**Hand-over note: restaurant waiter robot**

The customer is a specialist maker of restaurant equipment that sells through dealers. It wants a tape-guided waiter robot: a friendly round-headed girl in a long dress, with lit eyes and a bow, who brings one tray of dishes to the table. Restaurants short of staff will use it every day. Volume is 100 a year.

**What it must do**
- Carry 10 kg of dishes at 0.5 m/s, and stop within 0.3 m on the level.
- Follow 50 mm magnetic floor tape and read 125 kHz floor tags. Both are already laid.
- Serve tables 711 to 813 mm high, with the tray's floor within 130 mm of every table top.
- Work an 8-hour day on one charge, at 24 V and 30 W on average.
- Climb dry 1:12 ramps, stand still on them if power fails, and cross 6 mm door strips.
- Halt for people and chairs ahead. Staff choose the table on the robot and can stop it by hand.

**Where it must fit**
- At most 650 mm wide, 850 mm long and 1,350 mm high.
- It must turn on the spot inside a 1.2 m circle.
- Under 40 kg without food, so that two people can carry it.
- Indoors, with mopped floors and spilt drinks. No cables in view.

**Dealers**
Their fitters carry hand tools only. Fuses must be reachable with the robot standing, and the battery must be changeable on site.

**Cost**
The aim is a factory cost of about €3,500, including each robot's share of the tools.

**Shop**
The maker has a general workshop for metal, plastics, printing, painting and electronics. Its regular suppliers offer castings, forgings, extrusions, mouldings, formed sheet, springs, rubber and circuit boards.

# The design

## What the floor and the tray ask for

I size the drive at the brief's limits: 40 kg of robot and 10 kg of food.

- **Ramp:** 50 × 9.81 × 0.083 = 41 N. With 3% rolling drag (15 N) the wheels must push 56 N.
- **Ramp ends:** with trailing castors that touch the floor 162 mm ahead of the drive axle and 150 mm behind it, the floor under the axle departs by 162 × 150 / 312 / 12 = 6.5 mm.
- **Tray:** its middle is 306 mm ahead of the body's axis. Food and tray (108 N) make 33 N m there.
- **Energy:** 30 W × 8 h = 240 Wh.

## Choosing the layout

| Question | Chosen | Rejected, and why |
|---|---|---|
| Where to drive | Two wheels under the body's middle, steered by speed difference | An axle 175 mm further back: the tray's corner would sweep a 1.34 m circle. Here it sweeps 1.02 m |
| Wheel mounting | Sprung arms | Rigid wheels: they would hang 6.5 mm clear at the foot of a ramp |
| Arms | Fixed tubes | Powered shoulders: they must hold 33 N m, against 2.7 N m from a wheel's gear motor, and cost more |
| Load path | Steel mast inside loose shells | Load-bearing nylon shells: at 0.7% swelling, the 613 mm skirt grows 4.3 mm |
| Battery | Lead-acid, 8.1 kg, at the rear | A 3 kg lithium pack: cheap ballast would be lost (next section) |

## Keeping the rear castors down

The castors stand as far out as they can swivel inside the base cover: the front pair far forward, the rear pair far apart. The battery stands between the rear ones.

I take moments about the front castors' contact, 162 mm ahead of the axle when they trail. The empty robot's mass centre is estimated at 17 mm behind the axle.

- Robot: 294 N × 0.179 m = 53 N m
- Food: 98 N × 0.144 m = 14 N m
- Lift of the sprung wheels: 160 N × 0.162 m = 26 N m

That leaves 13 N m, or about 41 N on the rear castors. A lithium pack would take away 50 N × 0.328 m = 16 N m, and they would lift. Braking at 0.6 m/s² takes about 10 N m, so the drivers brake no harder.

## Drive and suspension

| At each wheel | Needed | Available |
|---|---|---|
| Torque | 56 N × 0.06 m / 2 = 1.7 N m | Gear motor 2.7 N m rated, 5 peak |
| Speed | 80 rpm for 0.5 m/s | 90 rpm |
| Grip, both wheels | 56 / 160 = 0.35 | Dry rubber, about 0.6 |
| Holding, both wheels | 41 N | Spring-applied brakes, 2 × 1.8 / 0.06 = 60 N |
| Wheel load | 245 N, half the loaded robot | Two 6804 bearings on a stub axle |

A wheel on the gearbox's 8 mm shaft would bend it with 245 N × 28 mm, or about 136 MPa. The stub axle takes that load instead. A coupling with four rubber bushes passes only torque.

Each arm swings on an 8 mm pin. Two springs of 1.5 N/mm, squeezed from 70 to 51 mm, press it down. The wheel drops 8.5 mm and rises 7.9 mm, which covers the ramp's ends.

## Mast and arms

The mast is a 40 × 40 × 1.5 mm tube, bolted to two decks. A 73 N push at the shoulder adds 43 N m at the upper deck: (33 + 43) N m / 2,860 mm³ = 27 MPa.

The arm tubes are 25 × 1.5 mm. With all the food over one hand, 110 N × 362 mm / 614 mm³ = 65 MPa. The steel of mast and arms yields at 235 MPa. Stiffness matters more than strength. The tray's front edge should sag about 3 mm, still to be measured. Dowels in the shoulder block set both arms level without adjustment.

## Pieces and how they are made

At 100 a year, injection tools for a 577 mm skirt would load every robot's cost. Rotomoulding needs only a simple mould, and small shapes need no tool if they are printed.

| Pieces | Material | Process and what it asks |
|---|---|---|
| Bottom plate | S235, 3 mm | Laser; outline chamfered for hands |
| Middle and top plates, battery tray and strap, sensor bracket, hand plates | Aluminium 5052-H32 | Laser, some bent; clinch nuts in the decks |
| Castor bridge and brackets, pivot supports, swing arms | S235, 3 and 4 mm | Laser and bend; pivot bores reamed afterwards |
| Mast; arm tubes | S235 | Sawn and welded; bent over a mandrel |
| Pillars, stop posts, wheel hubs; shoulder block, mast head | Aluminium 6061-T6 | Turned; milled |
| Pivot pins, stub axles, couplings, bearing spacers | C45 | Turned |
| Spring rods | 11SMnPb30 | Turned |
| Skirt, torso, hair, face | PA6 | Rotomoulded closed, then routed open; 3 mm walls |
| Base cover; arm sleeves | ABS | Vacuum formed; sawn tube |
| Balls, hands, bow, hatches, lugs, collar, bushes, eye frames, pod, cradle, lead channels | PA12 | Nylon powder printing |
| Waist band | PVC | Turned from pipe |
| Eye lenses, sensor window | Acrylic | Laser; lenses bent hot |
| Tag reader's carrier; socket cap | Acetal | Laser; milled |
| Tyres; springs | Natural rubber; spring steel | Moulded; coiled |
| Main and eye boards | FR4 | Etched and populated |

The waist band caps the skirt with 4 mm of play all round, so the nylon can swell.

## Bought units and sensing

Motors, drivers, castors, battery, screen and catering tray are standard goods. The guide sensor stands in the front slot. The tag reader hangs on acetal, with no steel but its own screws and nuts within 26 mm of its case. A 60° range sensor looks ahead up to 2 m, and two reflex switches guard the tray's corners. A membrane behind the speaker holes sheds drinks.

The stop button is an emergency stop, with a red 40 mm head on a yellow collar and a contact that the head forces open. A plain latching button has a 14.5 mm cap, which a hurried hand can miss, and its contact may stick.

## Wires out of sight

Power runs up the mast's front and signals up its back, through rubber grommets in the decks. Motor leads hang in loops for the suspension. The tray sensors' leads enter the forearms; about 160 mm of each would show on the way there, so a printed channel under the tray covers it. Two plugs behind the back panel part the upper figure and the skirt.

## Building and servicing

Castors, wheel arms and springs go on the bottom plate; the middle deck, with the mast already on it, then closes over the springs and preloads them. Top deck, shoulder block, base cover and battery follow, and the base is tested. Then come skirt, torso, arms, tray, face and hair.

The breaker and three fuses sit behind the back panel's four screws. The battery pack and the main board each have a fuse of their own under the skirt. For the battery, the fitter draws two plugs and two mast screws, lifts off the upper figure, removes four side screws and lifts off the skirt. The strap has two more screws.

## Check against the brief

| Target | Verdict |
|---|---|
| 10 kg | Missed until the base is larger: met in strength, but the rear castors surely stay down only on the level, with the load in the tray's middle, while the drivers do the braking |
| 0.5 m/s | Met: 0.57 m/s at 90 rpm |
| Stop in 0.3 m | Not shown: braking takes 0.5² / (2 × 0.6) = 0.21 m, which leaves 0.09 m, or 0.18 s, for sensor and drivers to respond. That delay has to be worked out, and the stop tested |
| Tape and tags | Sensors fitted; to be tested |
| Tray within 130 mm of tables | Met: floor at 815 mm, at most 104 mm above |
| 8 h at 30 W, 24 V | Open: 240 Wh is two thirds of the nameplate's 360 Wh, but the board takes no more orders at 23.8 V, and an ageing pack gets there sooner. The pack's discharge curve has to be checked and a full day run; if it falls short, the pack must be larger |
| Dry 1:12 ramp, hold without power | Missed until the base is larger: facing down with a load, the rear castors may lift. Climbing and holding met by calculation: 1.7 of 2.7 N m, 60 N against 41 N; braking downhill to be tested |
| 6 mm strips | Missed from a standstill: with about 190 N on the 50 mm front castors, a strip takes 190 × 16.2 / 19 = 162 N, and the tyres grip with 0.6 × 160 = 96 N. Larger front castors have to be worked out with the larger base. Crossing at speed is to be tested; about 15 mm ground clearance |
| Halt for obstacles | Missed until there is a bumper; the range sensor's halt is to be tested |
| Table choice and hand stop | Table choice met: rear screen. The emergency stop is fitted, but its brakes can slow the loaded robot at 60 N / 40 kg = 1.5 m/s², above the 0.6 that keeps the rear castors down; it needs the larger base and the circuit's assessment |
| 650 × 850 × 1,350 mm | About 581 × 754 × 1,212 mm as modelled, swelling included; whether the larger base and the bumper fit in the 69 mm of width and 96 mm of length left is to be checked |
| Turn in 1.2 m | 1.02 m as modelled; to be worked out again with a bumper ahead of the tray |
| Under 40 kg | Expected 30 to 34 kg before base and skirt grow and the bumper is added; to be weighed with them |
| Spills and mopping | To be tested |
| No cables in view | Met: printed channels cover the leads under the tray |
| Fuses and battery with hand tools | Met, though the battery and the two fuses under the skirt are slow to reach |
| €3,500 | Not costed: parts, labour and the tools' share have to be added up before release. Fixed arms, brushed motors, lead-acid, rotomoulding and the bought tray serve it |

Trade-offs, and what must change:

- A backward push of about 30 N at the shoulder may tip the empty robot onto its base rim (estimate, to be tested).
- With all 10 kg at the tray's front edge, the rear castors may lift. They may also lift when the stop button, or the bumper asked for below, closes the brakes under way, or when the loaded robot faces down a 1:12 ramp, even standing. Against all this and the backward push, both pairs of castors must move further out, under a larger base cover and skirt. How far has to be worked out and tested, and the wheel arms will need more travel for the ramp's ends. The front castors must also be larger, to cross a 6 mm strip from a standstill. The model that follows does not have the larger base, the larger front castors or the bumper yet; all three must be in it before release.
- The handbook keeps the robot off a wet ramp, up or down, until it is dry: climbing takes a grip of 0.35, which wet rubber may not give.
- There is no bumper. A contact bumper ahead of base and tray must cut the drives, as the emergency stop does. Its travel has to be worked out, and whether it yields as far as the robot still rolls has to be tested.
- The relay circuit behind the emergency stop has still to be assessed to ISO 13850.
- Hands, tray sensors and lead channels hang below the tallest table tops, so the tray must stop beside a table, not over it.

design.py (build123d, millimetres) builds the pieces and their assembly, and ends with product, the parts list, where each made piece names the folder of its shop programs. Its other words: bodies: what moves as one, the first standing still; joins: how the copies of a body hold; joints: a tree, each at 0 in the pose drawn; flexible: thin and springy; stops: copies that meet at the end of a range; rolls: how it runs on the floor; springs: their two ends; cables: drawn only; order: each copy with the way it comes from, and how far; show: about six seconds of the product at work; along: threaded on before the wire is fixed; carries: the load of its use; yearly: how many are made in a year; spec: the ratings, loads, sizes and flows of such a product; drives: what moves each axis; tools: tool points with their payload. Part 1 of 4:

FILE: design.py
"""Tape-guided restaurant waiter robot: a hollow figure with a tray on two fixed arms, on a sprung two-wheel base. It faces -y; its left is +x."""

import math

from build123d import *


UP = (Align.CENTER, Align.CENTER, Align.MIN)
DOWN = (Align.CENTER, Align.CENTER, Align.MAX)
SIDES = (1, -1)  # left, right
CLEAR = {3: 3.4, 4: 4.5, 5: 5.5, 6: 6.6, 8: 9}  # clearance holes, ISO 273
CLINCH_HOLE, CLINCH_BODY = {4: 5.4, 5: 6.4}, {4: 7.9, 5: 8.7}  # self-clinching nuts
GLUE = 0.15  # bond line


def grid(x, y):
    return [(i * x, j * y) for i in SIDES for j in SIDES]


# Decks
BOTTOM_Z, BOTTOM_T, BOTTOM_R, BOTTOM_CHAMFER = 22, 3, 224, 0.4
DECK_T, SHEET_T, MIDDLE_R, MIDDLE_FRONT, TOP_R, TOP_W = 4, 2, 196, 152, 152, 236
PILLAR_D, PILLAR_L, PILLAR_THREAD, DRIVE_BAY_H = 16, 134, 16, 130
FLOOR = BOTTOM_Z + BOTTOM_T  # upper faces of the three decks
MIDDLE = FLOOR + DRIVE_BAY_H + DECK_T
TOP = MIDDLE + PILLAR_L + DECK_T
UPPER_PILLARS, PILLAR_IN = grid(94, 94), 41  # each lower pillar stands so far inward of a castor
MIDDLE_GROMMETS, TOP_GROMMETS = [(72, 54), (-72, 54)], [(85, 0), (-85, 0)]
COVER_HOLES = [(side * x, y) for side in SIDES for x, y in ((137, -165), (203, -72), (203, 72), (86, 196))]

# Drive wheels, along the axle from the gearbox's face
TRACK, WHEEL_D, WHEEL_W, HUB_D = 390, 120, 30, 100
AXLE_Z = WHEEL_D / 2
ARM_T, STUB_FLANGE, HUB_AT = 4, 4, 13
MOTOR_X = TRACK / 2 - WHEEL_W / 2 - HUB_AT
BEARING_ID, BEARING_OD, BEARING_W, BEARING_STEP, BEARING_SEAT = 20, 32, 7, 17, 31.98  # 6804
CLIP_AT = HUB_AT + BEARING_STEP + BEARING_W
STUB_D, STUB_PILOT, STUB_PILOT_L, STUB_SHOULDER, STUB_SEAT, STUB_BORE, STUB_END = 42, 24.97, 1.2, 23.4, 19.98, 15, 40.5  # seat g6: the standing rings slide on
CLIP_GROOVE_W = 1.3  # DIN 471
SPACER_D, SPACER_BORE = 23, 20.2  # between the inner rings
HUB_BORE, HUB_HOLE, HUB_HOLE_CIRCLE = 29, 20, 36
COUPLING_AT, COUPLING_D, COUPLING_FLANGE, COUPLING_T, COUPLING_CIRCLE = 6, 14, 56, 4, 21
COUPLING_GAP, COUPLING_GRIP, COUPLING_RELIEF, SHAFT_PLAY = 0.5, 16, 9, 0.02
COUPLING_FACE = HUB_AT + WHEEL_W + COUPLING_GAP
SET_SCREW_AT, SET_SCREW_L, KEY_HOLE = 10.5, 4, 3
DRIVE_BUSH_D, DRIVE_BUSH_CORE, DRIVE_BUSH_L = 10, 6.5, COUPLING_T + 2 * COUPLING_GAP
WHEEL_SLOT = (21, 116)  # in the bottom plate: how far inward of the tyre's middle, and how long
WHEEL_BAY = (38, 114, 6)  # in the base cover's floor

# Suspension, from the axle
ARM_INSIDE, ARM_TOP, ARM_FRONT, ARM_REAR = 66, 44, -104, 52
ARM_X = MOTOR_X - ARM_INSIDE / 2
PIVOT_Y, PIVOT_UP, PIVOT_D, PIN_D = -90, 20, 8, 7.96
FALL, RISE = 5.5, 5  # degrees: the wheel drops 8.5 mm and rises 7.9, of which the foot and the crest of a 1:12 ramp take 6.5; fully risen, it props the robot sideways
ARM_LINE = [(-ARM_INSIDE - ARM_T, 6), (-ARM_INSIDE - ARM_T, ARM_TOP), (ARM_T, ARM_TOP), (ARM_T, -23)][::-1]
ARM_OUTER = [(ARM_FRONT, ARM_TOP), (ARM_FRONT, 6, 8), (-14, -23, 20), (18, -23, 14), (ARM_REAR, 14, 10), (ARM_REAR, ARM_TOP)]
ARM_INNER = [(ARM_FRONT, ARM_TOP), (ARM_FRONT, 6, 8), (-60, 6, 10), (-30, 23, 10), (ARM_REAR, 23, 4), (ARM_REAR, ARM_TOP)]
BRACKET_T, SUPPORT_HALF, SUPPORT_W, SUPPORT_PITCH = 3, 42.3, 32, 40
SUPPORT_H = AXLE_Z + PIVOT_UP - FLOOR
SUPPORT_LINE = [(-SUPPORT_HALF, SUPPORT_H + SUPPORT_W / 2), (-SUPPORT_HALF, 0), (SUPPORT_HALF, 0), (SUPPORT_HALF, SUPPORT_H + SUPPORT_W / 2)]
PIN_L, PIN_CHAMFER, PIN_GROOVE, PIN_GROOVE_W = 93, 0.8, 6, 0.75  # groove to DIN 6799
PIN_GRIP = 2 * SUPPORT_HALF + 0.4
# 1.5 N/mm each. Both wheels press on the floor with 160 N, which leaves weight on the rear castors with 10 kg on the tray.
SPRING_X, SPRING_Y, SPRING_OD, SPRING_WIRE, SPRING_COILS, SPRING_FREE = 120, 36, 18, 1.6, 10, 70
SPRING_Z = AXLE_Z + ARM_TOP
SPRING_L = MIDDLE - DECK_T - SPRING_Z
SPRINGS = grid(SPRING_X, SPRING_Y)
STOP_D, STOP_L, POST_THREAD, STOP_WASHER_T, ROD_SLOT, ROD_SLOT_BACK = 16, 60, 12, 2, 8, 2
ROD_THREAD, ROD_RELIEF, ROD_STEM_D, ROD_STEM, ROD_D, ROD_L, ROD_HOLE, ROD_HOLE_AT = 11, (4.6, 2), 8, 30.6, 12, 83, 4, 78

# Castors, as far out as they can swivel inside the base cover: the front pair far forward, against the tray's load, and the rear pair far apart
CASTOR_X, CASTOR_Y, CASTOR_R, CASTOR_TURN, CASTOR_ROOM = 84, 175, 194, 135, 82
# The front pair stands under one bridge and each rear castor under a bracket; their y runs inward from the castors' axes
BRIDGE_HALF, BRIDGE_FOOT, BRIDGE_H, BRIDGE_IN, BRIDGE_OUT, BRIDGE_TOE, BRIDGE_NOTCH = 129, 157, 45, 58, 31, 17, 20  # the notch keeps steel from the guide sensor
BRIDGE_LINE = [(-BRIDGE_FOOT, 0), (-BRIDGE_HALF, 0), (-BRIDGE_HALF, BRIDGE_H), (BRIDGE_HALF, BRIDGE_H), (BRIDGE_HALF, 0), (BRIDGE_FOOT, 0)]
BRIDGE_PLAN = [(BRIDGE_FOOT, BRIDGE_IN), (BRIDGE_FOOT, BRIDGE_TOE), (BRIDGE_HALF - 9, BRIDGE_TOE, 4), (CASTOR_X + BRIDGE_OUT, -BRIDGE_OUT, 6),
               (CASTOR_X - BRIDGE_OUT, -BRIDGE_OUT, 6), (CASTOR_X - BRIDGE_OUT, BRIDGE_NOTCH - BRIDGE_OUT, 10)]
BRIDGE_HOLES = [(side * 147, y) for y in (27, 48) for side in SIDES]
BRIDGE_TOP = FLOOR + BRIDGE_H + BRACKET_T
HAT_HALF, HAT_FOOT, HAT_FOOT_W, HAT_HOLES = CASTOR_ROOM / 2, 69, 32, grid(59, 8)
HAT_LINE = [(-HAT_FOOT, 0), (-HAT_HALF, 0), (-HAT_HALF, BRIDGE_H), (HAT_HALF, BRIDGE_H), (HAT_HALF, 0), (HAT_FOOT, 0)]

# Battery: it stands on the bottom plate between the rear castors, where its weight offsets the tray's
BATTERY, BATTERY_PLAY, BATTERY_PLUG, BATTERY_PLUG_UP = (152, 100, 196), 0.5, (16, 16, 8), 170  # XT60
MAT_T, MAT_HOLE, PAD_T, PAD_SQUEEZE, STRAP_Y, STRAP_W, STRAP_FOOT, STRAP_PITCH = 4, 13, 8, 2.5, 156, 30, 99, 182
BATTERY_Y, BATTERY_Z, BATTERY_HOLES = 166, FLOOR + SHEET_T + MAT_T, grid(24, 50)
STRAP_HALF, STRAP_H = BATTERY[0] / 2 + BATTERY_PLAY, BATTERY_Z + BATTERY[2] + PAD_T - PAD_SQUEEZE - MIDDLE
LIP_HALF, LIP_H = BATTERY[1] / 2 + BATTERY_PLAY + SHEET_T, 16
STRAP_LINE = [(-STRAP_FOOT, 0), (-STRAP_HALF, 0), (-STRAP_HALF, STRAP_H), (STRAP_HALF, STRAP_H), (STRAP_HALF, 0), (STRAP_FOOT, 0)]
BATTERY_TRAY_LINE = [(-LIP_HALF, LIP_H), (-LIP_HALF, 0), (LIP_HALF, 0), (LIP_HALF, LIP_H)]

# Guide sensor in the front slot; its bracket, from the front castors' axes
GUIDE, GUIDE_Z, GUIDE_PITCH = (80, 21, 50), 26, 64
HANGER_START, HANGER_REACH, HANGER_W, HANGER_SPAN = 14, 37, 80, 138
HANGER_LINE = [(HANGER_START, 0), (HANGER_REACH, 0), (HANGER_REACH, -36)]
HANGER_PLAN = [(HANGER_START, HANGER_SPAN / 2, 3), (BRIDGE_OUT, HANGER_SPAN / 2, 3), (BRIDGE_OUT, HANGER_W / 2, 3), (HANGER_REACH + SHEET_T, HANGER_W / 2)]

# Electrical units, as length, width and height of their cases
EAR, EAR_T = 11, 2
DRIVER, DRIVER_X, DRIVER_BLOCK = (74, 60, 28), 158, 26
READER, READER_AT, READER_CLEAR = (60, 40, 18), (42, -96), 26  # between tape and castor, with no steel nearer to its case than this
CARRIER_T, CARRIER_W, CARRIER_LAP, CARRIER_PITCH = 4, 44, 18, 26
BAY_HALF, BAY_BACK = READER_AT[0] + READER[1] / 2 + READER_CLEAR, READER[0] / 2 + READER_CLEAR
CONVERTER, CONVERTER_AT = (56, 50, 22), (-42, 85)
VOICE, VOICE_AT = (56, 40, 18), (42, 85)
RAIL_Y, RAIL_L, RAIL_H, RAIL_PITCH, DEVICE_L = -108, 132, 7.5, 118, 82  # EN 60715 TS 35
RETURN_X, RELAY_X, GUARD_X, DIODE_X = -47, -18, 19, 47  # on the middle deck
WIRE_PITCH = 2.5  # thin wires side by side
MAST_RAIL_PITCH, RAIL_SPACER = 18, (8, 4.3, 10)
FUSE_X, BREAKER_X, LOGIC_X, CHARGE_X = -55, -36, 36, 55  # beside the mast, facing the back panel
BOARD_T, BOARD_CORNER, BOARD_HOLE, STANDOFF_D, STANDOFF_L = 1.6, 3, 3.2, 4.2, 12
MAIN_BOARD, MAIN_Y, MAIN_WINDOW = (120, 80), -94, (120, 50, 12)  # the deck is open under the board
MAIN_HOLES = grid(55, 35) + [(0, 35), (0, -35)]
MAIN_Z = TOP - DECK_T + STANDOFF_L
MAIN_SOCKETS = {"left driver": (49, 20), "guide": (49, 4), "reader": (49, -12), "right driver": (-49, 20), "relay": (-49, 4), "supply": (-49, -12),
                "voice": (34, 33), "screen": (14, 33), "tray": (-36, 33), "panel": (-18, 33), "range": (14, -33), "eyes": (-16, -33)}

# Mast and shoulder block
MAST, MAST_WALL, MAST_CORNER, MAST_PLAY = 40, 1.5, 3, 0.2
PLUG_T, PLUG_Z, PLUG_L, PLUG_SOCKET_L, PLUG_WALL, PLUG_NOSE = 8.3, 775, 8, 17, 1.4, 6
FIGURE_PLUG_W, SKIRT_PLUG_W = 22, 16  # side by side on the mast, behind the back panel
TIE_W, TIE_T, TIE_HEAD, TIE_HEIGHTS, LEAD_PITCH = 4.8, 1.3, (5.6, 8, 7.9), (470, 580, 690), 4.4
MAST_PLATE_T, FOOT, FOOT_HOLES = 4, 84, grid(32, 32)
HEAD_T, TENON, TENON_L, TENON_CHAMFER, TENON_PITCH, TENON_Z, TENON_THREAD = 6, 36.4, 46, 2, 18, 823, 14
TENON_Y = MAST / 2 - MAST_WALL - TENON / 2  # it lies on the mast's rear wall
BLOCK_L, BLOCK_FRONT, BLOCK_REAR, BLOCK_UNDER, BLOCK_OVER, BLOCK_CORNER, BLOCK_BORE, SLIT = 80, 24, 34, 20, 23, 4, 25.1, 2
BLOCK_HOLES, BLOCK_THREAD = [(side * x, y) for x, y in ((29, -18), (19, 28)) for side in SIDES], 10
CLAMP_HOLES, CLAMP_SINK = [(x, 21) for x in (-31, -7.5, 7.5, 31)], (11, 6.5)
DOWEL_D, DOWEL_L, DOWEL_X, DOWEL_SEAT, DOWEL_HOLE = 6, 40, 20, 5.98, 6.1  # ISO 2338, tight in the block
DOWELS = [(0, 0), (DOWEL_X, 0), (-DOWEL_X, 0)]  # the arm tubes stop on the middle one, and the others clock them

# Skin, as (radius, height, fillet) from below
WALL, SEAM, EDGE_R, TRIM = 3, 0.4, 4, 16
DRESS_GAP, NECK_GAP = 3, 4  # round shoulders and neck, for the shells' scatter
BASE_Z, HEM_Z, WAIST_Z, TORSO_Z, TORSO_TOP = BOTTOM_Z - WALL, 95, 700, 752, 920
BASE_TOP = HEM_Z - 0.2  # the hem settles on this rim within the side screws' play
NECK_R, NECK_L = 48, 55
COLLAR_WALL, COLLAR_LAP = 2.5, 14
PEG_R, PEG_TIP_R, PEG_L, PEG_OUT = 3, 2, 3, 3.3  # tapered pegs under the collar, so far outside the shoulder block's sides
COLLAR_PEGS = [(side * x, y) for x, y in ((BLOCK_L / 2 + PEG_OUT, 0), (BLOCK_L / 4, -BLOCK_FRONT - PEG_OUT), (BLOCK_L / 4, BLOCK_REAR + PEG_OUT)) for side in SIDES]
BASE_LINE = [(204, BASE_Z), (239, BASE_Z, 14), (244, 110)]
WAIST_BORE, WAIST_HOLLOW, SPIGOT_L, SPIGOT_PLAY = 215, 200, 6, 0.8
WAIST_LAP, WAIST_SOCKET, WAIST_PLAY, WAIST_LIP = 8, 20, 4, 1  # the band caps the skirt's top, with play for the shells' scatter and swelling
# Sizes are as moulded: the skirt's top is slimmer and the screen lower by what the nylon swells up into the band in room air
SKIRT_TOP = WAIST_Z + WAIST_LAP
SKIRT_LINE = [(222, HEM_Z), (258, HEM_Z, 10), (286, 140, 60), (290, 184, 90), (105, SKIRT_TOP + TRIM, 6), (80, SKIRT_TOP + TRIM)]  # cut off inside the band
TORSO_LINE = [(80, TORSO_Z - TRIM), (109, TORSO_Z - TRIM, 6), (160, 880, 50), (122, TORSO_TOP, 40), (NECK_R + NECK_GAP, TORSO_TOP)]  # cut off above the band
SLOT_W, SLOT_TOP = 90, 80
HEM_BAY_W, HEM_BAY_R = 212, 234  # the hem passes the battery here
SIDE_SCREW_Z, SIDE_SCREW_TURNS = 74, (45, 135, 225, 315)
HEM_LUG, HEM_LUG_R, HEM_LUG_LEAD, HEM_INSERT = (32, 32), 226, 4, (5, 6)  # lugs under the hem, outside the castor brackets, with M4 inserts for the side screws
HEM_SCREW_R, HEM_SCREW_PITCH, HEM_HOLE, HEM_PILOT = 233, 20, 4, (2.7, 12)  # for 3.5 tapping screws
SOCKET_Z, SOCKET_HOLE, CAP_D, CAP_H, CAP_EDGE, CAP_THREAD = 64, 16.2, 40, 15, 1.5, 8
SPEAKER_Z, VENT_D, VENT_RINGS = 635, 2.5, [(18, 18), (24, 24), (30, 30), (36, 36), (42, 36)]
WINDOW, WINDOW_UP, ROUTED_R = (46, 24), 8, 3.5
POD_R, POD_DEPTH, POD_LEAD, LEDGE, MESH_T = 48, 36, (-6, -27), 2, 0.2
RANGE, RANGE_UP, RANGE_DEPTH, RANGE_PITCH, RANGE_DIP = (22, 13, 8), 12, 7, 30, 15  # it sees from 15 degrees above level to 45 below
RANGE_EAR, PANE, PANE_T, PANE_GAP = 7.5, (42, 16, 2.5), 1, 0.3  # the pane lies parallel to the sensor and so near that the receiver sees none of it lit
SCREEN_Z, SCREEN, SCREEN_PROUD, SCREEN_BODY, SCREEN_HOLES = 648, (138, 86), 2, (121, 67, 24), grid(53, 26)
CRADLE = (128, 74, ROUTED_R)
PANEL, PANEL_Z, PANEL_SCREWS, BUTTON_TURN, BUTTON_HOLE, BUTTON_SEAT = (138, 72, 12), 799, [(28, 775), (24, 825)], 11, 19.2, 4
LUG_T, LUG_DEPTH, LUG_LAP, LUG_LEDGE, LUG_EAR, PILOT, INSERT_D = 4.5, 11, 14, 4, 13, 2.3, 4  # lugs behind the hatches; holes for 2.9 tapping screws and M3 inserts
LUG_RIM = 1.2  # width and height of the rim that locates a lug in its opening, under a rebate in the hatch

# Head
HAIR_Z, HAIR_R, FACE_Z, FACE_R, TEMPLE_Y = 1074, 134, 1068, 121, -45
HAIR_LINE = [(-160, 1102), (TEMPLE_Y, 1102, 8), (TEMPLE_Y, 1025, 60), (-12, 977, 16), (160, 977)]  # the hair's edge from the side
EYE, EYE_TURN, EYE_DIP, LENS_T, LENS_BEND = (35, 20), 25.5, 10, 2, 177
LENS_CREST = math.sqrt(FACE_R**2 - EYE[1] ** 2)
EYE_BOARD, EYE_BOARD_AT, EYE_HOLES, EYE_SOCKET, MATRIX, MATRIX_H = (72, 54), 101, grid(28, 22), 21, 32, 8
HAIR_SCREWS, HAIR_HOLE, RIVET_HOLE = [(side * 72, z) for side in SIDES for z in (1057, 1081)], 4.8, 6
FACE_OPENING, FACE_OPENING_Z, REACH_HOLE, REACH_HOLES, DRIVER_HOLE, EYE_CABLE = (120, 76, 10), 1051, 40, [(28, 1068), (-28, 1068)], 16, (-32, 16)
HATCH, HATCH_DIP, HATCH_SCREW = (160, 104, 15), 3, (34.5, 17.5)
BOW_TURN, BOW_RISE, BOW_SPREAD = 144, 55, 7
BOW_REACH = 32  # hole behind the face, in line with the bow's screws

# Arms and tray
SHOULDER_X, SHOULDER_Z, SHOULDER_R, ELBOW_Y, ELBOW_Z, ELBOW_R = 183, 882, 47, -68, 786, 42
UPPER_D, FOREARM_D, SLEEVE_WALL, BALL_WALL = 52, 46, 2, 2.5
SHOULDER_SEAT, ELBOW_SEAT, WRIST = 33, 28, 46  # sleeve ends, from the middles of balls and hand
SHOULDER_FLAT, ARM_BUSH_T, ARM_BUSH_PLUG, ARM_BUSH_HUB, LEAD_GROOVE = 41, 2, 5, (31, 3), (4, 18)  # bushes that carry the shells on the arm tube
HAND_Y, HAND_R, HAND_UNDER, HAND_OVER, HAND_PITCH = -362, 42, 24, 24, 44
UPPER_REACH = math.hypot(ELBOW_Y, SHOULDER_Z - ELBOW_Z)
LEAN = math.degrees(math.atan2(-ELBOW_Y, SHOULDER_Z - ELBOW_Z))
UPPER_L, FOREARM_L = UPPER_REACH - SHOULDER_SEAT - ELBOW_SEAT, ELBOW_Y - HAND_Y - ELBOW_SEAT - WRIST
TUBE_D, TUBE_WALL, TUBE_BEND, TUBE_START, TUBE_PAST, TUBE_HOLE = 25, 1.5, 44, DOWEL_D / 2, 32, 38
PALM_T, PALM_L, PALM_W, PALM_SINK, PALM_STUDS, NUT_POCKET = 4, 180, 72, 9, [(28, 66), (-28, 154)], 9
TRAY, TRAY_Y, TRAY_H, TRAY_T, TRAY_CORNER, TRAY_SLOPE, TRAY_RIM, TRAY_ROLL, TRAY_BEAD = (470, 315), -306, 20, 0.7, 32, 10, 8, 2, (386, 230)
TRAY_Z = ELBOW_Z + HAND_OVER + PALM_T
TRAY_SENSOR, TRAY_SENSOR_AT = (28, 20, 20), (120, -411)
SLEEVE_HOLE, SLEEVE_HOLE_AT = 6, 190  # for the tray sensor's lead
CHANNEL_Y = TRAY_SENSOR_AT[1] + TRAY_SENSOR[1] / 2  # the channel that covers this lead starts at the sensor's back
CHANNEL_W, CHANNEL_WALL, CHANNEL_H, CHANNEL_DROP = 14, 1.5, 9, 30  # over the last 30 the lead slopes down to the sleeve's hole
BLOCK_TOP = SHOULDER_Z + BLOCK_OVER
NECK_Z = BLOCK_TOP + WALL
MAST_TOP = SHOULDER_Z - BLOCK_UNDER - HEAD_T
MAST_L = MAST_TOP - MIDDLE

# Bought units, to their data sheets
BUSH_OD, BUSH_OVERSIZE, BUSH_L, BUSH_FLANGE, BUSH_T = 12, 0.04, 8, 16, 2
WASHER_D, WASHER_HOLE, WASHER_T = 15, 5.3, 1  # ISO 7093

MOTOR_D = 42  # gearbox diameter
MOTOR_MOTOR = 41.8  # motor diameter
MOTOR_GEAR = 50  # gearbox length, longer with each stage
MOTOR_CAN = 67  # motor length behind it
MOTOR_BRAKE = 25  # brake's length behind the motor
MOTOR_ENC = 14  # encoder's length behind the brake, without its plug
MOTOR_SHAFT = 8  # shaft diameter
MOTOR_FLAT = 7  # shaft thickness at the flat
MOTOR_CUT = 16  # length of the flat
MOTOR_E = 22  # shaft length from the front face
MOTOR_BOSS = 25  # centring boss diameter
MOTOR_BH = 2.5  # centring boss height
MOTOR_PCD = 32  # bolt circle
MOTOR_N = 4  # tapped holes
MOTOR_MS = 4  # thread of the holes
MOTOR_DEEP = 8  # depth of the holes
MOTOR_LEAD_AT = 110  # where the power lead leaves the can, behind the front face

CASTOR_D = 50  # wheel diameter
CASTOR_W = 20  # tread width
CASTOR_H = 70  # total height, floor to plate top
CASTOR_PL = 60  # plate length
CASTOR_PW = 60  # plate width
CASTOR_PT = 2  # plate thickness
CASTOR_HX = 48  # bolt holes apart, along the plate's length
CASTOR_HY = 48  # bolt holes apart, along its width
CASTOR_HOLE = 6.2  # bolt hole
CASTOR_OFF = 13  # axle behind the swivel axis
CASTOR_HUB = 25  # hub length, between the fork's legs
CASTOR_AXLE = 6  # axle bolt
CASTOR_T = 2  # fork sheet thickness
CASTOR_RACE = 40  # diameter of the swivel bearing
CASTOR_RH = 8  # height of the swivel bearing

SPEAKER_W = 66  # frame's width, both ways
SPEAKER_DEEP = 33  # depth behind the flange
SPEAKER_CUT = 61  # cut-out
SPEAKER_PITCH = 53  # between the screw holes, both ways
SPEAKER_HOLE = 3.6  # screw hole
SPEAKER_TRAY = 19  # basket depth
SPEAKER_MAG = 45  # magnet diameter
SPEAKER_MAG_T = 8  # magnet thickness
SPEAKER_MAG_ID = 22  # magnet's hole
SPEAKER_PLATE = 3  # thickness of each steel plate at the magnet

BUTTON_BARREL = 19  # barrel thread, major diameter
BUTTON_HEAD = 22  # head diameter
BUTTON_HEAD_H = 2  # head height
BUTTON_BUTTON = 14.5  # button diameter
BUTTON_RAISE = 3.5  # how far the button stands above the head: a palm latches it
BUTTON_TRAVEL = 2.5  # button travel
BUTTON_THREAD_L = 16  # threaded length behind the panel's front
BUTTON_DEPTH = 30  # depth behind the panel's front, without the tabs
BUTTON_TABS = [[-4.75, 0], [0, 0], [4.75, 0], [0, -4.75], [0, 4.75]]  # tabs' places, x and y
BUTTON_TAB_L = 7  # tab length
BUTTON_NUT = 22  # nut across flats
BUTTON_PANEL = 2  # panel thickness for which the nut is drawn
BUTTON_RING = [16.9]  # diameter of the light ring, on lit sizes

ESTOP_BARREL = 22  # barrel thread, major diameter; depth and tabs as on the button
ESTOP_HOLE = 22.3  # hole in the panel
ESTOP_COLLAR = 28  # collar diameter
ESTOP_COLLAR_H = 2.5  # collar height
ESTOP_HEAD = 40  # mushroom head diameter
ESTOP_HEAD_H = 10  # mushroom head height
ESTOP_UP = 8  # from the panel's front to the head's underside
ESTOP_STEM = 16  # stem diameter
ESTOP_TRAVEL = 4  # head travel
ESTOP_NUT = 26  # nut across flats
ESTOP_NUT_T = 4  # nut thickness

GX_RING = 3  # pins on the circle
GX_MID = 0  # pins in the middle, 0 or 1
GX_PC = 7.6  # pins' circle
GX_PIND = 2  # pin diameter
GX_THREAD = 16  # thread, pitch 1 mm
GX_FRONT = 11.5  # from the panel's back to the front end
GX_FLANGE = 19  # flange diameter
GX_FT = 2.5  # flange thickness
GX_REAR = 16  # diameter behind the flange
GX_BACK = 7.5  # from the panel's back to the insert's end
GX_CUP = 4.5  # length of the solder cups
GX_L = 23.5  # length overall
GX_INSIDE = 13.2  # bore for the plug
GX_NUT = 18  # nut across flats
GX_NUTT = 2  # nut thickness

GROMMET_HOLE = 40  # hole in the panel
GROMMET_BORE = 32  # bore, for the cable
GROMMET_OD = 48  # flange diameter
GROMMET_F = 3  # flange thickness, and length of the tapered lip
GROMMET_LIP = 42.4  # lip diameter

CIRCLIP_T = 1.2  # ring thickness
CIRCLIP_LUG = 4  # height of the lugs, across the ring
CIRCLIP_B = 2.6  # ring's width opposite the gap
CIRCLIP_HOLE = 2  # plier holes
CIRCLIP_WIDE = 4  # width of a lug, along the ring
CIRCLIP_GROOVE = 19  # groove diameter
CIRCLIP_GAP = 3.6  # gap between the lugs, fitted

RIVET_HT = 1  # head thickness
RIVET_NUTS = {4: (5.9, 9, 11, 4.5, 4.7), 5: (6.9, 10, 13, 5.5, 5.6)}  # by thread: body, head, length before setting, threaded length, bore of the neck

STUD_M = 4  # thread, major diameter
STUD_PITCH = 0.7  # thread pitch
STUD_L = 12  # length from the sheet, flange included
STUD_FLANGE = 5.5  # flange diameter
STUD_H = 1  # flange thickness, 0.7 to 1.4


# ---------------------------------------------------------------- outlines and planes


def outline(corners):
    """A closed outline through (x, y) or (x, y, fillet radius)."""
    points = [corner[:2] for corner in corners]
    clockwise = sum(a[0] * b[1] - b[0] * a[1] for a, b in zip(points, points[1:] + points[:1])) < 0
    with BuildSketch() as flat:
        Polygon(*(points[::-1] if clockwise else points), align=None)
        for x, y, radius in (corner for corner in corners if len(corner) == 3):
            fillet(flat.vertices().sort_by_distance((x, y, 0))[0], radius)
    return flat.sketch


def headings(line):
    return [(Vector(b[:2]) - Vector(a[:2])).normalized() for a, b in zip(line, line[1:])]


def inset(line, depth):
    """The line that runs at depth to the left of this one."""
    ways, moved = headings(line), []
    for corner, a, b in zip(line, ways[:1] + ways, ways + ways[-1:]):
        shift = Vector(-a.Y - b.Y, a.X + b.X) * (depth / (1 + a.dot(b)))
        moved.append((corner[0] + shift.X, corner[1] + shift.Y, *[radius - math.copysign(1, a.cross(b).Z) * depth for radius in corner[2:]]))
    return moved


def folded(line, t):
    """Section of a sheet that lies to the left of the line, bent at an inside radius of one thickness."""
    ways = headings(line)
    bent = [line[0], *[(*corner, 2 * t if a.cross(b).Z > 0 else t) for corner, a, b in zip(line[1:], ways, ways[1:])], line[-1]]
    return Plane.XZ * outline(bent + inset(bent, t)[::-1])


def skin(line, depth=0.0):
    """The round body inside a line of the skin, at a depth under it."""
    corners = inset(line, depth)
    corners = corners[1:] if line[0][1] == line[1][1] else corners
    corners = corners[:-1] if line[-1][1] == line[-2][1] else corners
    with BuildPart() as body:
        revolve(Plane.XZ * outline([(0, corners[0][1]), *corners, (0, corners[-1][1])]), Axis.Z)
    return body.part


def wall_section(line, low, high):
    """Section of a shell's wall between two heights."""
    with BuildSketch() as section:
        add(outline(line + inset(line, WALL)[::-1]))
        with Locations((0, low)):
            Rectangle(400, high - low, align=Align.MIN, mode=Mode.INTERSECT)
    return Plane.XZ * section.sketch


def on_skin(line, z, turn=0.0):
    """A place on the skin, turned from the front toward the left: z points outward and y up the slope."""
    a, b = next((a, b) for a, b in zip(line, line[1:]) if a[1] <= z < b[1])
    slope = (b[0] - a[0]) / (b[1] - a[1])
    return Rot(0, 0, turn) * Pos(0, -a[0] - slope * (z - a[1]), z) * Rot(90 + math.degrees(math.atan(slope)), 0, 0)


def skin_radius(line, z, depth=0.0):
    return round(-on_skin(inset(line, depth), z).position.Y, 1)


def facing(turn, rise):
    """From the middle of a ball: z points outward, turned from the front toward the left and raised."""
    return Rot(0, 0, turn) * Rot(90 - rise, 0, 0)


def grown(size, gap):
    """Width, height and corner radius, with a gap all round."""
    return size[0] + 2 * gap, size[1] + 2 * gap, size[2] + gap


def hatch_prism(size, z, grow=0.0):
    """The outline of a rear hatch, drawn out backward."""
    with BuildPart() as prism:
        with BuildSketch(Plane.XZ):
            with Locations((0, z)):
                RectangleRounded(*grown(size, grow))
        extrude(amount=-200)
    return prism.part


def ears(case, place):
    """The two screw places of a flanged case."""
    return [place * Pos(side * (case[0] + EAR) / 2, 0, EAR_T) for side in SIDES]


def plan(places):
    return [(place.position.X, place.position.Y) for place in places]


AT_DRIVERS = [Pos(side * DRIVER_X, 0, MIDDLE) * Rot(0, 0, -90) for side in SIDES]
AT_BRIDGE, AT_BRACKETS = Pos(0, -CASTOR_Y, FLOOR), [Rot(0, 0, side * CASTOR_TURN) * Pos(0, -CASTOR_R, FLOOR) for side in SIDES]
AT_FEET = [AT_BRIDGE * Pos(*spot) for spot in BRIDGE_HOLES] + [place * Pos(*spot) for place in AT_BRACKETS for spot in HAT_HOLES]
BRIDGE_PILLARS = [(side * (CASTOR_X + CASTOR_HX / 2), PILLAR_IN) for side in SIDES]
LOWER_PILLARS = plan([place for spot, bracket in zip(BRIDGE_PILLARS, AT_BRACKETS) for place in (AT_BRIDGE * Pos(*spot), bracket * Pos(0, PILLAR_IN))])
AT_BATTERY_TRAY = Pos(0, BATTERY_Y, FLOOR) * Rot(0, 0, 90)
FLOOR_HOLES = plan([AT_BATTERY_TRAY * Pos(*spot) for spot in BATTERY_HOLES])
AT_READER, AT_CONVERTER, AT_VOICE = Pos(*READER_AT, BOTTOM_Z) * Rot(0, 0, 90), Pos(*CONVERTER_AT, TOP), Pos(*VOICE_AT, TOP)
CARRIER_HOLES = [(BAY_BACK + CARRIER_LAP / 2, side * CARRIER_PITCH / 2) for side in SIDES]
AT_HEM_LUGS = [Rot(0, 0, turn) * Pos(0, -HEM_SCREW_R, HEM_Z) for turn in SIDE_SCREW_TURNS]
AT_HEM_SCREWS = [place * Pos(side * HEM_SCREW_PITCH / 2, 0, WALL) for place in AT_HEM_LUGS for side in SIDES]
AT_SIDE_SCREWS = [on_skin(BASE_LINE, SIDE_SCREW_Z, turn) for turn in SIDE_SCREW_TURNS]
AT_SPEAKER, AT_SCREEN, AT_SOCKET = on_skin(SKIRT_LINE, SPEAKER_Z), on_skin(SKIRT_LINE, SCREEN_Z, 180), on_skin(BASE_LINE, SOCKET_Z, 180)
AT_BUTTONS = [on_skin(TORSO_LINE, PANEL_Z, 180 - side * BUTTON_TURN) * Pos(0, 0, -0.6) for side in SIDES]
AT_PANEL_SCREWS = [on_skin(TORSO_LINE, z, 180 + side * turn) * Pos(0, 0, -0.2) for side in SIDES for turn, z in PANEL_SCREWS]
AT_HATCH = Rot(-HATCH_DIP, 0, 0)
AT_HATCH_LUGS = [AT_HATCH * Rot(0, turn, 0) for turn in (0, 180)]
AT_LUG_SCREWS = [facing(180 - HATCH_SCREW[0], side * HATCH_SCREW[1]) * Pos(0, 0, HAIR_R - 0.2) for side in SIDES]
AT_HATCH_SCREWS = [place * screw for place in AT_HATCH_LUGS for screw in AT_LUG_SCREWS]
AT_RANGE = Pos(0, RANGE_UP, -RANGE_DEPTH) * Rot(90 + RANGE_DIP - AT_SPEAKER.orientation.X, 0, 0) * Pos(0, 0, -RANGE[2])  # in the speaker's pod
AT_EYES = [facing(side * EYE_TURN, -EYE_DIP) for side in SIDES]
AT_BOW = facing(BOW_TURN, BOW_RISE) * Pos(0, 0, HAIR_R)
AT_BOW_SCREWS = [facing(BOW_TURN, BOW_RISE) * Rot(0, side * BOW_SPREAD, 0) * Pos(0, 0, HAIR_R) for side in SIDES]
WAIST_TAPER = [skin_radius(SKIRT_LINE, WAIST_Z + z) + WAIST_PLAY for z in (0, WAIST_SOCKET)]  # mouth and floor of the band's socket
WAIST_RIM, WAIST_SPIGOT = skin_radius(TORSO_LINE, TORSO_Z), skin_radius(TORSO_LINE, TORSO_Z, WALL + SPIGOT_PLAY)
WINDOW_BEND = round(-AT_SPEAKER.position.Y / Plane(AT_SPEAKER).y_dir.Z)
VENTS = [(x, y) for radius, count in VENT_RINGS for x, y in plan(PolarLocations(radius, count, 90).locations)
         if abs(x) > WINDOW[0] / 2 + 3 or abs(y - WINDOW_UP) > WINDOW[1] / 2 + 3]


# ---------------------------------------------------------------- chassis


def bottom_outline():
    with BuildSketch() as flat:
        Circle(BOTTOM_R)
        with Locations((0, -CASTOR_Y - CASTOR_ROOM / 2)):  # room for the castors to swivel, and no steel near the guide sensor
            RectangleRounded(2 * CASTOR_X + CASTOR_ROOM, 2 * CASTOR_ROOM, CASTOR_ROOM / 4, mode=Mode.SUBTRACT)
        with Locations((0, READER_AT[1] + BAY_BACK)):  # the mark reader's bay is open to the front, so that the steel makes no closed turn round it
            RectangleRounded(2 * BAY_HALF, BOTTOM_R, 10, align=(Align.CENTER, Align.MAX), mode=Mode.SUBTRACT)
        with Locations(*[place * Pos(0, -CASTOR_ROOM / 2, -FLOOR) for place in AT_BRACKETS]):
            SlotCenterToCenter(CASTOR_ROOM, CASTOR_ROOM, 90, mode=Mode.SUBTRACT)
        with PolarLocations(TRACK / 2 - WHEEL_SLOT[0], 2):
            RectangleRounded(WHEEL_D, WHEEL_SLOT[1], 4, align=(Align.MIN, Align.CENTER), mode=Mode.SUBTRACT)
        fillet(flat.vertices().filter_by(lambda v: math.hypot(v.X, v.Y) > BOTTOM_R - 0.1), 2)
        supports = [(x + shift, PIVOT_Y) for x, shift in grid(ARM_X, SUPPORT_PITCH / 2)]
        carrier = plan([AT_READER * Pos(*spot) for spot in CARRIER_HOLES])
        for spots, d in ((SPRINGS + plan(AT_FEET) + supports, CLEAR[6]), (COVER_HOLES + FLOOR_HOLES, CLINCH_HOLE[5]), (carrier, CLINCH_HOLE[4])):
            with Locations(*spots):
                Circle(d / 2, mode=Mode.SUBTRACT)
    return flat.sketch


def make_bottom_plate():
    with BuildPart() as plate:
        extrude(bottom_outline(), BOTTOM_T)
        rims = [edge for face in plate.faces().filter_by(Plane.XY) for edge in face.outer_wire().edges()]
        chamfer(rims, BOTTOM_CHAMFER)  # a hand that lifts the base meets these edges in the bays
    return plate.part


def deck(radius, holes):
    with BuildPart() as plate:
        with BuildSketch():
            Circle(radius)
            for spots, d in [(UPPER_PILLARS, CLEAR[8]), (FOOT_HOLES, CLEAR[6]), *holes]:
                with Locations(*spots):
                    Circle(d / 2, mode=Mode.SUBTRACT)
        extrude(amount=DECK_T)
    return plate.part


def make_middle_plate():
    nuts = [spot for place in AT_DRIVERS for spot in plan(ears(DRIVER, place))] + [(side * RAIL_PITCH / 2, RAIL_Y) for side in SIDES]
    strap = [(side * STRAP_PITCH / 2, STRAP_Y) for side in SIDES]
    with BuildPart() as plate:
        add(deck(MIDDLE_R, [(LOWER_PILLARS, CLEAR[8]), (SPRINGS, ROD_D + 0.5), (MIDDLE_GROMMETS, GROMMET_HOLE), (nuts, CLINCH_HOLE[4]), (strap, CLINCH_HOLE[5])]))
        with BuildSketch():
            with Locations((0, BATTERY_Y)):  # the battery comes in from behind
                RectangleRounded(2 * (STRAP_HALF + SHEET_T), 2 * LIP_HALF, 4)
            with Locations((0, -MIDDLE_FRONT)):
                Rectangle(2 * MIDDLE_R, MIDDLE_R, align=(Align.CENTER, Align.MAX))
        extrude(amount=DECK_T, mode=Mode.SUBTRACT)
    return plate.part


def make_top_plate():
    nuts, standoffs = plan(ears(CONVERTER, AT_CONVERTER) + ears(VOICE, AT_VOICE)), [(x, y + MAIN_Y) for x, y in MAIN_HOLES]
    with BuildPart() as plate:
        add(deck(TOP_R, [(TOP_GROMMETS, GROMMET_HOLE), (nuts, CLINCH_HOLE[4]), (standoffs, STANDOFF_D)]))
        with BuildSketch():
            with Locations((0, BATTERY_Y - LIP_HALF)):  # it ends ahead of the battery, which lifts out
                Rectangle(TOP_W, 2 * TOP_R, align=(Align.CENTER, Align.MAX))
            RectangleRounded(*grown((MAST, MAST, MAST_CORNER), 1), mode=Mode.SUBTRACT)
            with Locations((0, MAIN_Y)):
                RectangleRounded(*MAIN_WINDOW, mode=Mode.SUBTRACT)
        extrude(amount=DECK_T, mode=Mode.INTERSECT)
    return plate.part


def spacer(d, length, thread, depth):
    """A round bar, tapped at both ends."""
    with BuildPart() as bar:
        Cylinder(d / 2, length, align=UP)
        chamfer(bar.edges().filter_by(GeomType.CIRCLE), 0.5)
        with Locations((0, 0, 0), (0, 0, length)):
            Cylinder(thread / 2, 2 * depth, mode=Mode.SUBTRACT)
    return bar.part


def make_pillar():
    return spacer(PILLAR_D, PILLAR_L, 8, PILLAR_THREAD)


def make_lower_pillar():
    """Stands on the castor bridge or on a castor bracket, so that the load goes straight to the castor."""
    return spacer(PILLAR_D, MIDDLE - DECK_T - BRIDGE_TOP, 8, PILLAR_THREAD)


def make_stop_post():
    return spacer(STOP_D, STOP_L, 6, POST_THREAD)


def make_castor_bridge():
    with BuildPart() as bridge:
        extrude(folded(BRIDGE_LINE, BRACKET_T), BRIDGE_IN, both=True)
        extrude(outline(BRIDGE_PLAN + [(-x, *rest) for x, *rest in BRIDGE_PLAN[::-1]]), BRIDGE_H + BRACKET_T, mode=Mode.INTERSECT)
        with Locations(*BRIDGE_HOLES):
            Hole(CLEAR[6] / 2)
        with GridLocations(2 * CASTOR_X, 1, 2, 1):
            with GridLocations(CASTOR_HX, CASTOR_HY, 2, 2):
                Hole(CLEAR[6] / 2)
        with Locations(*BRIDGE_PILLARS):
            Hole(CLEAR[8] / 2)
    return bridge.part


def make_castor_bracket():
    """A hat over one castor. Its legs narrow toward the feet, and a lobe of its top carries a lower pillar."""
    side = [(HAT_FOOT_W / 2, 0), (HAT_FOOT_W / 2, 3 * BRACKET_T), (CASTOR_PW / 2, BRIDGE_H - 2 * BRACKET_T), (CASTOR_PW / 2, BRIDGE_H + BRACKET_T)]
    lobe = [(CASTOR_PL / 2, CASTOR_PW / 2), (PILLAR_D / 2, PILLAR_IN + 11, 8)]
    with BuildPart() as bracket:
        extrude(folded(HAT_LINE, BRACKET_T), CASTOR_PW / 2, both=True)
        extrude(Plane.YZ * outline(side + [(-y, z) for y, z in side[::-1]]), HAT_FOOT, both=True, mode=Mode.INTERSECT)
        extrude(Plane.XY.offset(BRIDGE_H) * outline(lobe + [(-x, *rest) for x, *rest in lobe[::-1]]), BRACKET_T)
        with Locations(*HAT_HOLES, *grid(CASTOR_HX / 2, CASTOR_HY / 2)):
            Hole(CLEAR[6] / 2)
        with Locations((0, PILLAR_IN)):
            Hole(CLEAR[8] / 2)
    return bracket.part


def make_reader_carrier():
    """A plastic tongue under the bottom plate; it holds the mark reader out in the bay, clear of the steel."""
    front, back = READER[0] / 2 + EAR + 1, BAY_BACK + CARRIER_LAP
    with BuildPart() as carrier:
        with BuildSketch():
            with Locations((-front, 0)):
                RectangleRounded(front + back, CARRIER_W, 6, align=(Align.MIN, Align.CENTER))
        extrude(amount=CARRIER_T)
        with Locations(*CARRIER_HOLES, *plan(ears(READER, Pos()))):
            Hole(CLEAR[4] / 2)
    return carrier.part


def make_sensor_bracket():
    with BuildPart() as bracket:
        extrude(folded(HANGER_LINE, SHEET_T), HANGER_SPAN / 2, both=True)
        extrude(outline(HANGER_PLAN + [(x, -y, *rest) for x, y, *rest in HANGER_PLAN[::-1]]), GUIDE[2], both=True, mode=Mode.INTERSECT)
        with Locations(*[(CASTOR_HX / 2, side * (CASTOR_X - CASTOR_HY / 2)) for side in SIDES]):  # under a screw of each front castor
            Hole(CLEAR[6] / 2)
        with BuildSketch(Plane.YZ.offset(HANGER_REACH)):  # slots set the gap over the tape
            with Locations(*[(side * GUIDE_PITCH / 2, GUIDE_Z + GUIDE[2] / 2 - BRIDGE_TOP) for side in SIDES]):
                SlotCenterToCenter(8, CLEAR[4], 90)
        extrude(amount=SHEET_T, mode=Mode.SUBTRACT)
    return bracket.part


def make_battery_tray():
    with BuildPart() as tray:
        extrude(folded(BATTERY_TRAY_LINE, SHEET_T), BATTERY[0] / 2, both=True)
        with Locations(*BATTERY_HOLES):
            Hole(CLEAR[5] / 2)
    return tray.part


def make_battery_mat():
    with BuildPart() as mat:
        with BuildSketch():
            RectangleRounded(BATTERY[1] - 2 * SHEET_T, BATTERY[0], 4)
            with Locations(*BATTERY_HOLES):
                Circle(MAT_HOLE / 2, mode=Mode.SUBTRACT)
        extrude(amount=MAT_T)
    return mat.part


def make_battery_strap():
    with BuildPart() as strap:
        extrude(folded(STRAP_LINE, SHEET_T), STRAP_W / 2, both=True)
        with GridLocations(STRAP_PITCH, 1, 2, 1):
            Hole(CLEAR[5] / 2)
    return strap.part


def make_battery_pad():
    with BuildPart() as pad:
        with BuildSketch():
            RectangleRounded(BATTERY[0] - 14, STRAP_W, 2)
        extrude(amount=PAD_T)
    return pad.part


# ---------------------------------------------------------------- suspension and wheels


def make_pivot_support():
    with BuildPart() as support:
        extrude(folded(SUPPORT_LINE, BRACKET_T), SUPPORT_W / 2, both=True)
        with BuildSketch(Plane.YZ):
            RectangleRounded(SUPPORT_W, 2 * SUPPORT_H + SUPPORT_W, 12)
        extrude(amount=SUPPORT_HALF, both=True, mode=Mode.INTERSECT)
        with GridLocations(SUPPORT_PITCH, 1, 2, 1):
            Hole(CLEAR[6] / 2)
        with Locations(Location((0, 0, SUPPORT_H), (0, 90, 0))):
            Hole(PIVOT_D / 2)
    return support.part


def make_left_swing_arm():
    with BuildPart() as sides:
        extrude(Plane.YZ.offset(-ARM_INSIDE / 2) * outline(ARM_OUTER), ARM_INSIDE)
        extrude(Plane.YZ.offset(-ARM_INSIDE / 2) * outline(ARM_INNER), -ARM_INSIDE)
    with BuildPart() as arm:
        extrude(folded(ARM_LINE, ARM_T), -ARM_FRONT, both=True)
        add(sides.part, mode=Mode.INTERSECT)
        with BuildSketch(Plane.YZ):  # one H7 pilot for gearbox and stub axle, and their screws
            Circle(MOTOR_BOSS / 2)
            with PolarLocations(MOTOR_PCD / 2, MOTOR_N, 45):
                Circle(CLEAR[4] / 2)
        extrude(amount=ARM_T, mode=Mode.SUBTRACT)
        with Locations(Location((0, PIVOT_Y, PIVOT_UP), (0, 90, 0))):
            Hole(BUSH_OD / 2)  # H7 for the bushes
        with BuildSketch(Plane.XY.offset(ARM_TOP)):
            with Locations(*[(SPRING_X - MOTOR_X, side * SPRING_Y + ROD_SLOT_BACK) for side in SIDES]):
                SlotCenterToCenter(ROD_SLOT, ROD_STEM_D + 1, 90)
        extrude(amount=-ARM_T, mode=Mode.SUBTRACT)
    return arm.part


def make_right_swing_arm():
    with BuildPart() as arm:
        mirror(make_left_swing_arm(), Plane.YZ)
    return arm.part

def make_pivot_pin():
    with BuildPart() as pin:
        Cylinder(PIN_D / 2, PIN_L)
        chamfer(pin.edges().filter_by(GeomType.CIRCLE), PIN_CHAMFER)
        with Locations(*[(0, 0, side * (PIN_GRIP + PIN_GROOVE_W) / 2) for side in SIDES]):
            Cylinder(PIN_D, PIN_GROOVE_W, mode=Mode.SUBTRACT)
            Cylinder(PIN_GROOVE / 2, PIN_GROOVE_W)
    return pin.part


def make_spring_rod():
    """Guides the spring; its shoulder ends the swing arm's rise."""
    with BuildPart() as rod:
        Cylinder(6 / 2, ROD_THREAD, align=DOWN)
        Cylinder(6, ROD_RELIEF[1], align=DOWN, mode=Mode.SUBTRACT)
        Cylinder(ROD_RELIEF[0] / 2, ROD_RELIEF[1], align=DOWN)
        Cylinder(ROD_STEM_D / 2, ROD_STEM, align=UP)
        with Locations((0, 0, ROD_STEM)):
            Cylinder(ROD_D / 2, ROD_L - ROD_STEM, align=UP)
        rims = rod.edges().filter_by(GeomType.CIRCLE).sort_by(Axis.Z)
        chamfer([rims[0], rims[-1]], PIN_CHAMFER)
        with Locations(Location((0, 0, ROD_HOLE_AT), (0, 90, 0))):
            Hole(ROD_HOLE / 2)  # for a tommy bar
    return rod.part


def ring(outer, inner, length):
    with BuildPart() as tube:
        Cylinder(outer / 2, length, align=UP)
        Hole(inner / 2)
    return tube.part


def make_spring():
    return ring(SPRING_OD, SPRING_OD - 2 * SPRING_WIRE, SPRING_L)


def make_stop_washer():
    return ring(STOP_D, ROD_STEM_D + 0.2, STOP_WASHER_T)


def make_stub_axle():
    with BuildPart() as stub:
        for d, start, end in ((STUB_PILOT, ARM_T - STUB_PILOT_L, ARM_T), (STUB_D, ARM_T, ARM_T + STUB_FLANGE), (STUB_SHOULDER, ARM_T, HUB_AT), (STUB_SEAT, HUB_AT, STUB_END)):
            with Locations((0, 0, start)):
                Cylinder(d / 2, end - start, align=UP)
        chamfer(stub.edges().sort_by(Axis.Z)[-1], 0.8)
        chamfer(stub.edges().sort_by(Axis.Z)[0], 0.3)
        with Locations((0, 0, CLIP_AT)):
            Cylinder(BEARING_ID, CLIP_GROOVE_W, align=UP, mode=Mode.SUBTRACT)
            Cylinder(CIRCLIP_GROOVE / 2, CLIP_GROOVE_W, align=UP)
        Hole(STUB_BORE / 2)
        with PolarLocations(MOTOR_PCD / 2, MOTOR_N, 45):
            Hole(CLEAR[4] / 2)
        with Locations(Location((0, 0, SET_SCREW_AT), (0, 90, 0))):  # the key's way to the coupling's set screw
            Cylinder(KEY_HOLE / 2, STUB_D, align=UP, mode=Mode.SUBTRACT)
    return stub.part


def make_bearing_spacer():
    return ring(SPACER_D, SPACER_BORE, BEARING_STEP - BEARING_W)


def make_wheel_hub():
    with BuildPart() as hub:
        Cylinder(HUB_D / 2, WHEEL_W, align=UP)
        Hole(HUB_BORE / 2)
        Cylinder(BEARING_SEAT / 2, BEARING_W, align=UP, mode=Mode.SUBTRACT)  # N7 seats for two 6804
        with Locations((0, 0, BEARING_STEP)):
            Cylinder(BEARING_SEAT / 2, WHEEL_W, align=UP, mode=Mode.SUBTRACT)
        rims = hub.edges().filter_by(GeomType.CIRCLE).group_by(Axis.Z)
        chamfer(rims[0] + rims[-1], 0.5)
        with PolarLocations(HUB_HOLE_CIRCLE, 8, 22.5):
            Hole(HUB_HOLE / 2)
        with Locations((0, 0, WHEEL_W)):
            with PolarLocations(COUPLING_CIRCLE, 4):
                Hole(4 / 2, BLOCK_THREAD)
    return hub.part


def make_tyre():
    with BuildPart() as tyre:
        Cylinder(WHEEL_D / 2, WHEEL_W)
        fillet(tyre.edges().filter_by(GeomType.CIRCLE), 5)
        Hole(HUB_D / 2)
    return tyre.part


def make_coupling():
    """Locked on the flat of the gearbox's shaft by a set screw; four rubber bushes pass its torque to the hub and take up their offset."""
    with BuildPart() as coupling:
        for d, start in ((COUPLING_D, COUPLING_AT), (COUPLING_FLANGE, COUPLING_FACE)):
            with Locations((0, 0, start)):
                Cylinder(d / 2, COUPLING_FACE + COUPLING_T - start, align=UP)
        chamfer(coupling.edges().sort_by(Axis.Z)[0], 0.5)
        with BuildSketch():
            Circle(MOTOR_SHAFT / 2 + SHAFT_PLAY)
            with Locations((MOTOR_FLAT + SHAFT_PLAY, 0)):
                Rectangle(MOTOR_SHAFT, MOTOR_SHAFT, mode=Mode.SUBTRACT)
        extrude(amount=COUPLING_FACE, mode=Mode.SUBTRACT)
        with Locations((0, 0, COUPLING_AT + COUPLING_GRIP)):
            Cylinder(COUPLING_RELIEF / 2, COUPLING_FACE, align=UP, mode=Mode.SUBTRACT)
        with Locations(Location((0, 0, SET_SCREW_AT), (0, 90, 0))):
            Cylinder(4 / 2, COUPLING_D, align=UP, mode=Mode.SUBTRACT)
        with PolarLocations(COUPLING_CIRCLE, 4):
            Hole(DRIVE_BUSH_D / 2)
    return coupling.part


# ---------------------------------------------------------------- mast and arms


def make_mast():
    with BuildPart() as mast:
        with BuildSketch():
            RectangleRounded(MAST, MAST, MAST_CORNER)
            RectangleRounded(MAST - 2 * MAST_WALL, MAST - 2 * MAST_WALL, MAST_CORNER - MAST_WALL, mode=Mode.SUBTRACT)
        extrude(amount=MAST_L)
        with Locations(*[Location((side * MAST_RAIL_PITCH / 2, -MAST / 2, PANEL_Z - MIDDLE), (90, 0, 0)) for side in SIDES]):
            Hole(RIVET_HOLE / 2, 2 * MAST_WALL)
        with Locations(*[Location((side * TENON_PITCH / 2, MAST / 2, TENON_Z - MIDDLE), (-90, 0, 0)) for side in SIDES]):
            Hole(CLEAR[6] / 2, 2 * MAST_WALL)
    return mast.part


def make_mast_foot():
    with BuildPart() as foot:
        with BuildSketch():
            RectangleRounded(FOOT, FOOT, 8)
            RectangleRounded(MAST + MAST_PLAY, MAST + MAST_PLAY, MAST_CORNER, mode=Mode.SUBTRACT)
        extrude(amount=MAST_PLATE_T)
        with Locations(*FOOT_HOLES):
            Hole(CLEAR[6] / 2)
    return foot.part


def block_outline():
    return outline([(x, y, BLOCK_CORNER) for x, y in ((-BLOCK_L / 2, -BLOCK_FRONT), (BLOCK_L / 2, -BLOCK_FRONT), (BLOCK_L / 2, BLOCK_REAR), (-BLOCK_L / 2, BLOCK_REAR))])


def make_mast_head():
    """Stays with the upper figure; its tenon drops into the mast, and two screws from behind draw it tight."""
    with BuildPart() as head:
        extrude(block_outline(), HEAD_T)
        with Locations(*BLOCK_HOLES):
            Hole(CLEAR[5] / 2)
        with BuildSketch():
            with Locations((0, TENON_Y)):
                RectangleRounded(TENON, TENON, BLOCK_CORNER)
        extrude(amount=-TENON_L)
        chamfer(head.faces().sort_by(Axis.Z)[0].edges(), TENON_CHAMFER)
        with Locations(*[Location((side * TENON_PITCH / 2, TENON_Y + TENON / 2, TENON_Z - MAST_TOP), (-90, 0, 0)) for side in SIDES]):
            Hole(6 / 2, TENON_THREAD)
    return head.part


def make_shoulder_block():
    """A slit clamp for both arm tubes; collar and neck stand on it."""
    with BuildPart() as block:
        extrude(Plane.XY.offset(-BLOCK_UNDER) * block_outline(), BLOCK_UNDER + BLOCK_OVER)
        with Locations(Rot(0, 90, 0)):
            Hole(BLOCK_BORE / 2)
        chamfer(block.edges().filter_by(GeomType.CIRCLE).group_by(SortBy.RADIUS)[-1], 0.8)
        Box(BLOCK_L, BLOCK_REAR, SLIT, align=(Align.CENTER, Align.MIN, Align.CENTER), mode=Mode.SUBTRACT)
        with Locations(*CLAMP_HOLES):
            Hole(6 / 2)
            with Locations((0, 0, BLOCK_OVER)):
                CounterBoreHole(CLEAR[6] / 2, CLAMP_SINK[0] / 2, CLAMP_SINK[1], BLOCK_OVER)
        with Locations(*[(x, y, z) for x, y in BLOCK_HOLES for z in (BLOCK_OVER, -BLOCK_UNDER)]):
            Cylinder(5 / 2, 2 * BLOCK_THREAD, mode=Mode.SUBTRACT)
        with Locations(*DOWELS):
            Hole(DOWEL_SEAT / 2)
    return block.part


def make_left_arm_tube():
    """From the shoulder block through shoulder and elbow into the hand; the origin is the shoulder's middle."""
    drop = ELBOW_Z - SHOULDER_Z
    with BuildPart() as tube:
        with BuildLine():
            FilletPolyline((TUBE_START - SHOULDER_X, 0, 0), (0, 0, 0), (0, ELBOW_Y, drop), (0, HAND_Y - TUBE_PAST, drop), radius=TUBE_BEND)
        with BuildSketch(Plane.YZ.offset(TUBE_START - SHOULDER_X)):
            Circle(TUBE_D / 2)
            Circle(TUBE_D / 2 - TUBE_WALL, mode=Mode.SUBTRACT)
        sweep()
        with Locations(*[(0, HAND_Y + side * HAND_PITCH / 2) for side in SIDES]):
            Hole(CLEAR[4] / 2)
        with Locations((DOWEL_X - SHOULDER_X, 0)):
            Hole(DOWEL_HOLE / 2)
    return tube.part


def make_right_arm_tube():
    with BuildPart() as tube:
        mirror(make_left_arm_tube(), Plane.YZ)
    return tube.part


def joint_ball(radius, sockets):
    """A hollow ball with a stepped socket (place, sleeve diameter, seat) for each sleeve."""
    with BuildPart() as room:
        Sphere(radius - BALL_WALL)
        for place, d, seat in sockets:
            with Locations(place * Pos(0, 0, SLEEVE_WALL - seat)):
                Cylinder(d / 2 + BALL_WALL, radius, align=DOWN, mode=Mode.SUBTRACT)
    with BuildPart() as shell:
        Sphere(radius)
        add(room.part, mode=Mode.SUBTRACT)
        for place, d, seat in sockets:
            with Locations(place * Pos(0, 0, 2 * SLEEVE_WALL - seat)):
                Cylinder(d / 2 - SLEEVE_WALL, radius, align=DOWN, mode=Mode.SUBTRACT)
            with Locations(place * Pos(0, 0, -seat)):
                Cylinder(d / 2 + GLUE, radius, align=DOWN, mode=Mode.SUBTRACT)
    return shell.part


def make_shoulder_ball():
    bore, flat = FOREARM_D / 2 - SLEEVE_WALL, Plane.YZ.offset(-SHOULDER_FLAT)
    with BuildPart() as shell:
        add(joint_ball(SHOULDER_R, [(Pos(), UPPER_D, SHOULDER_SEAT)]))
        split(bisect_by=flat)
        with Locations(flat):  # seat for an arm bush, inside the torso's socket
            Cone(bore + 1, bore + 3, ARM_BUSH_PLUG, align=UP)
            Hole(bore, ARM_BUSH_PLUG)
    return shell.part


def make_elbow_ball():
    return joint_ball(ELBOW_R, [(Rot(180 - LEAN, 0, 0), UPPER_D, ELBOW_SEAT), (Rot(-90, 0, 0), FOREARM_D, ELBOW_SEAT - ARM_BUSH_T)])
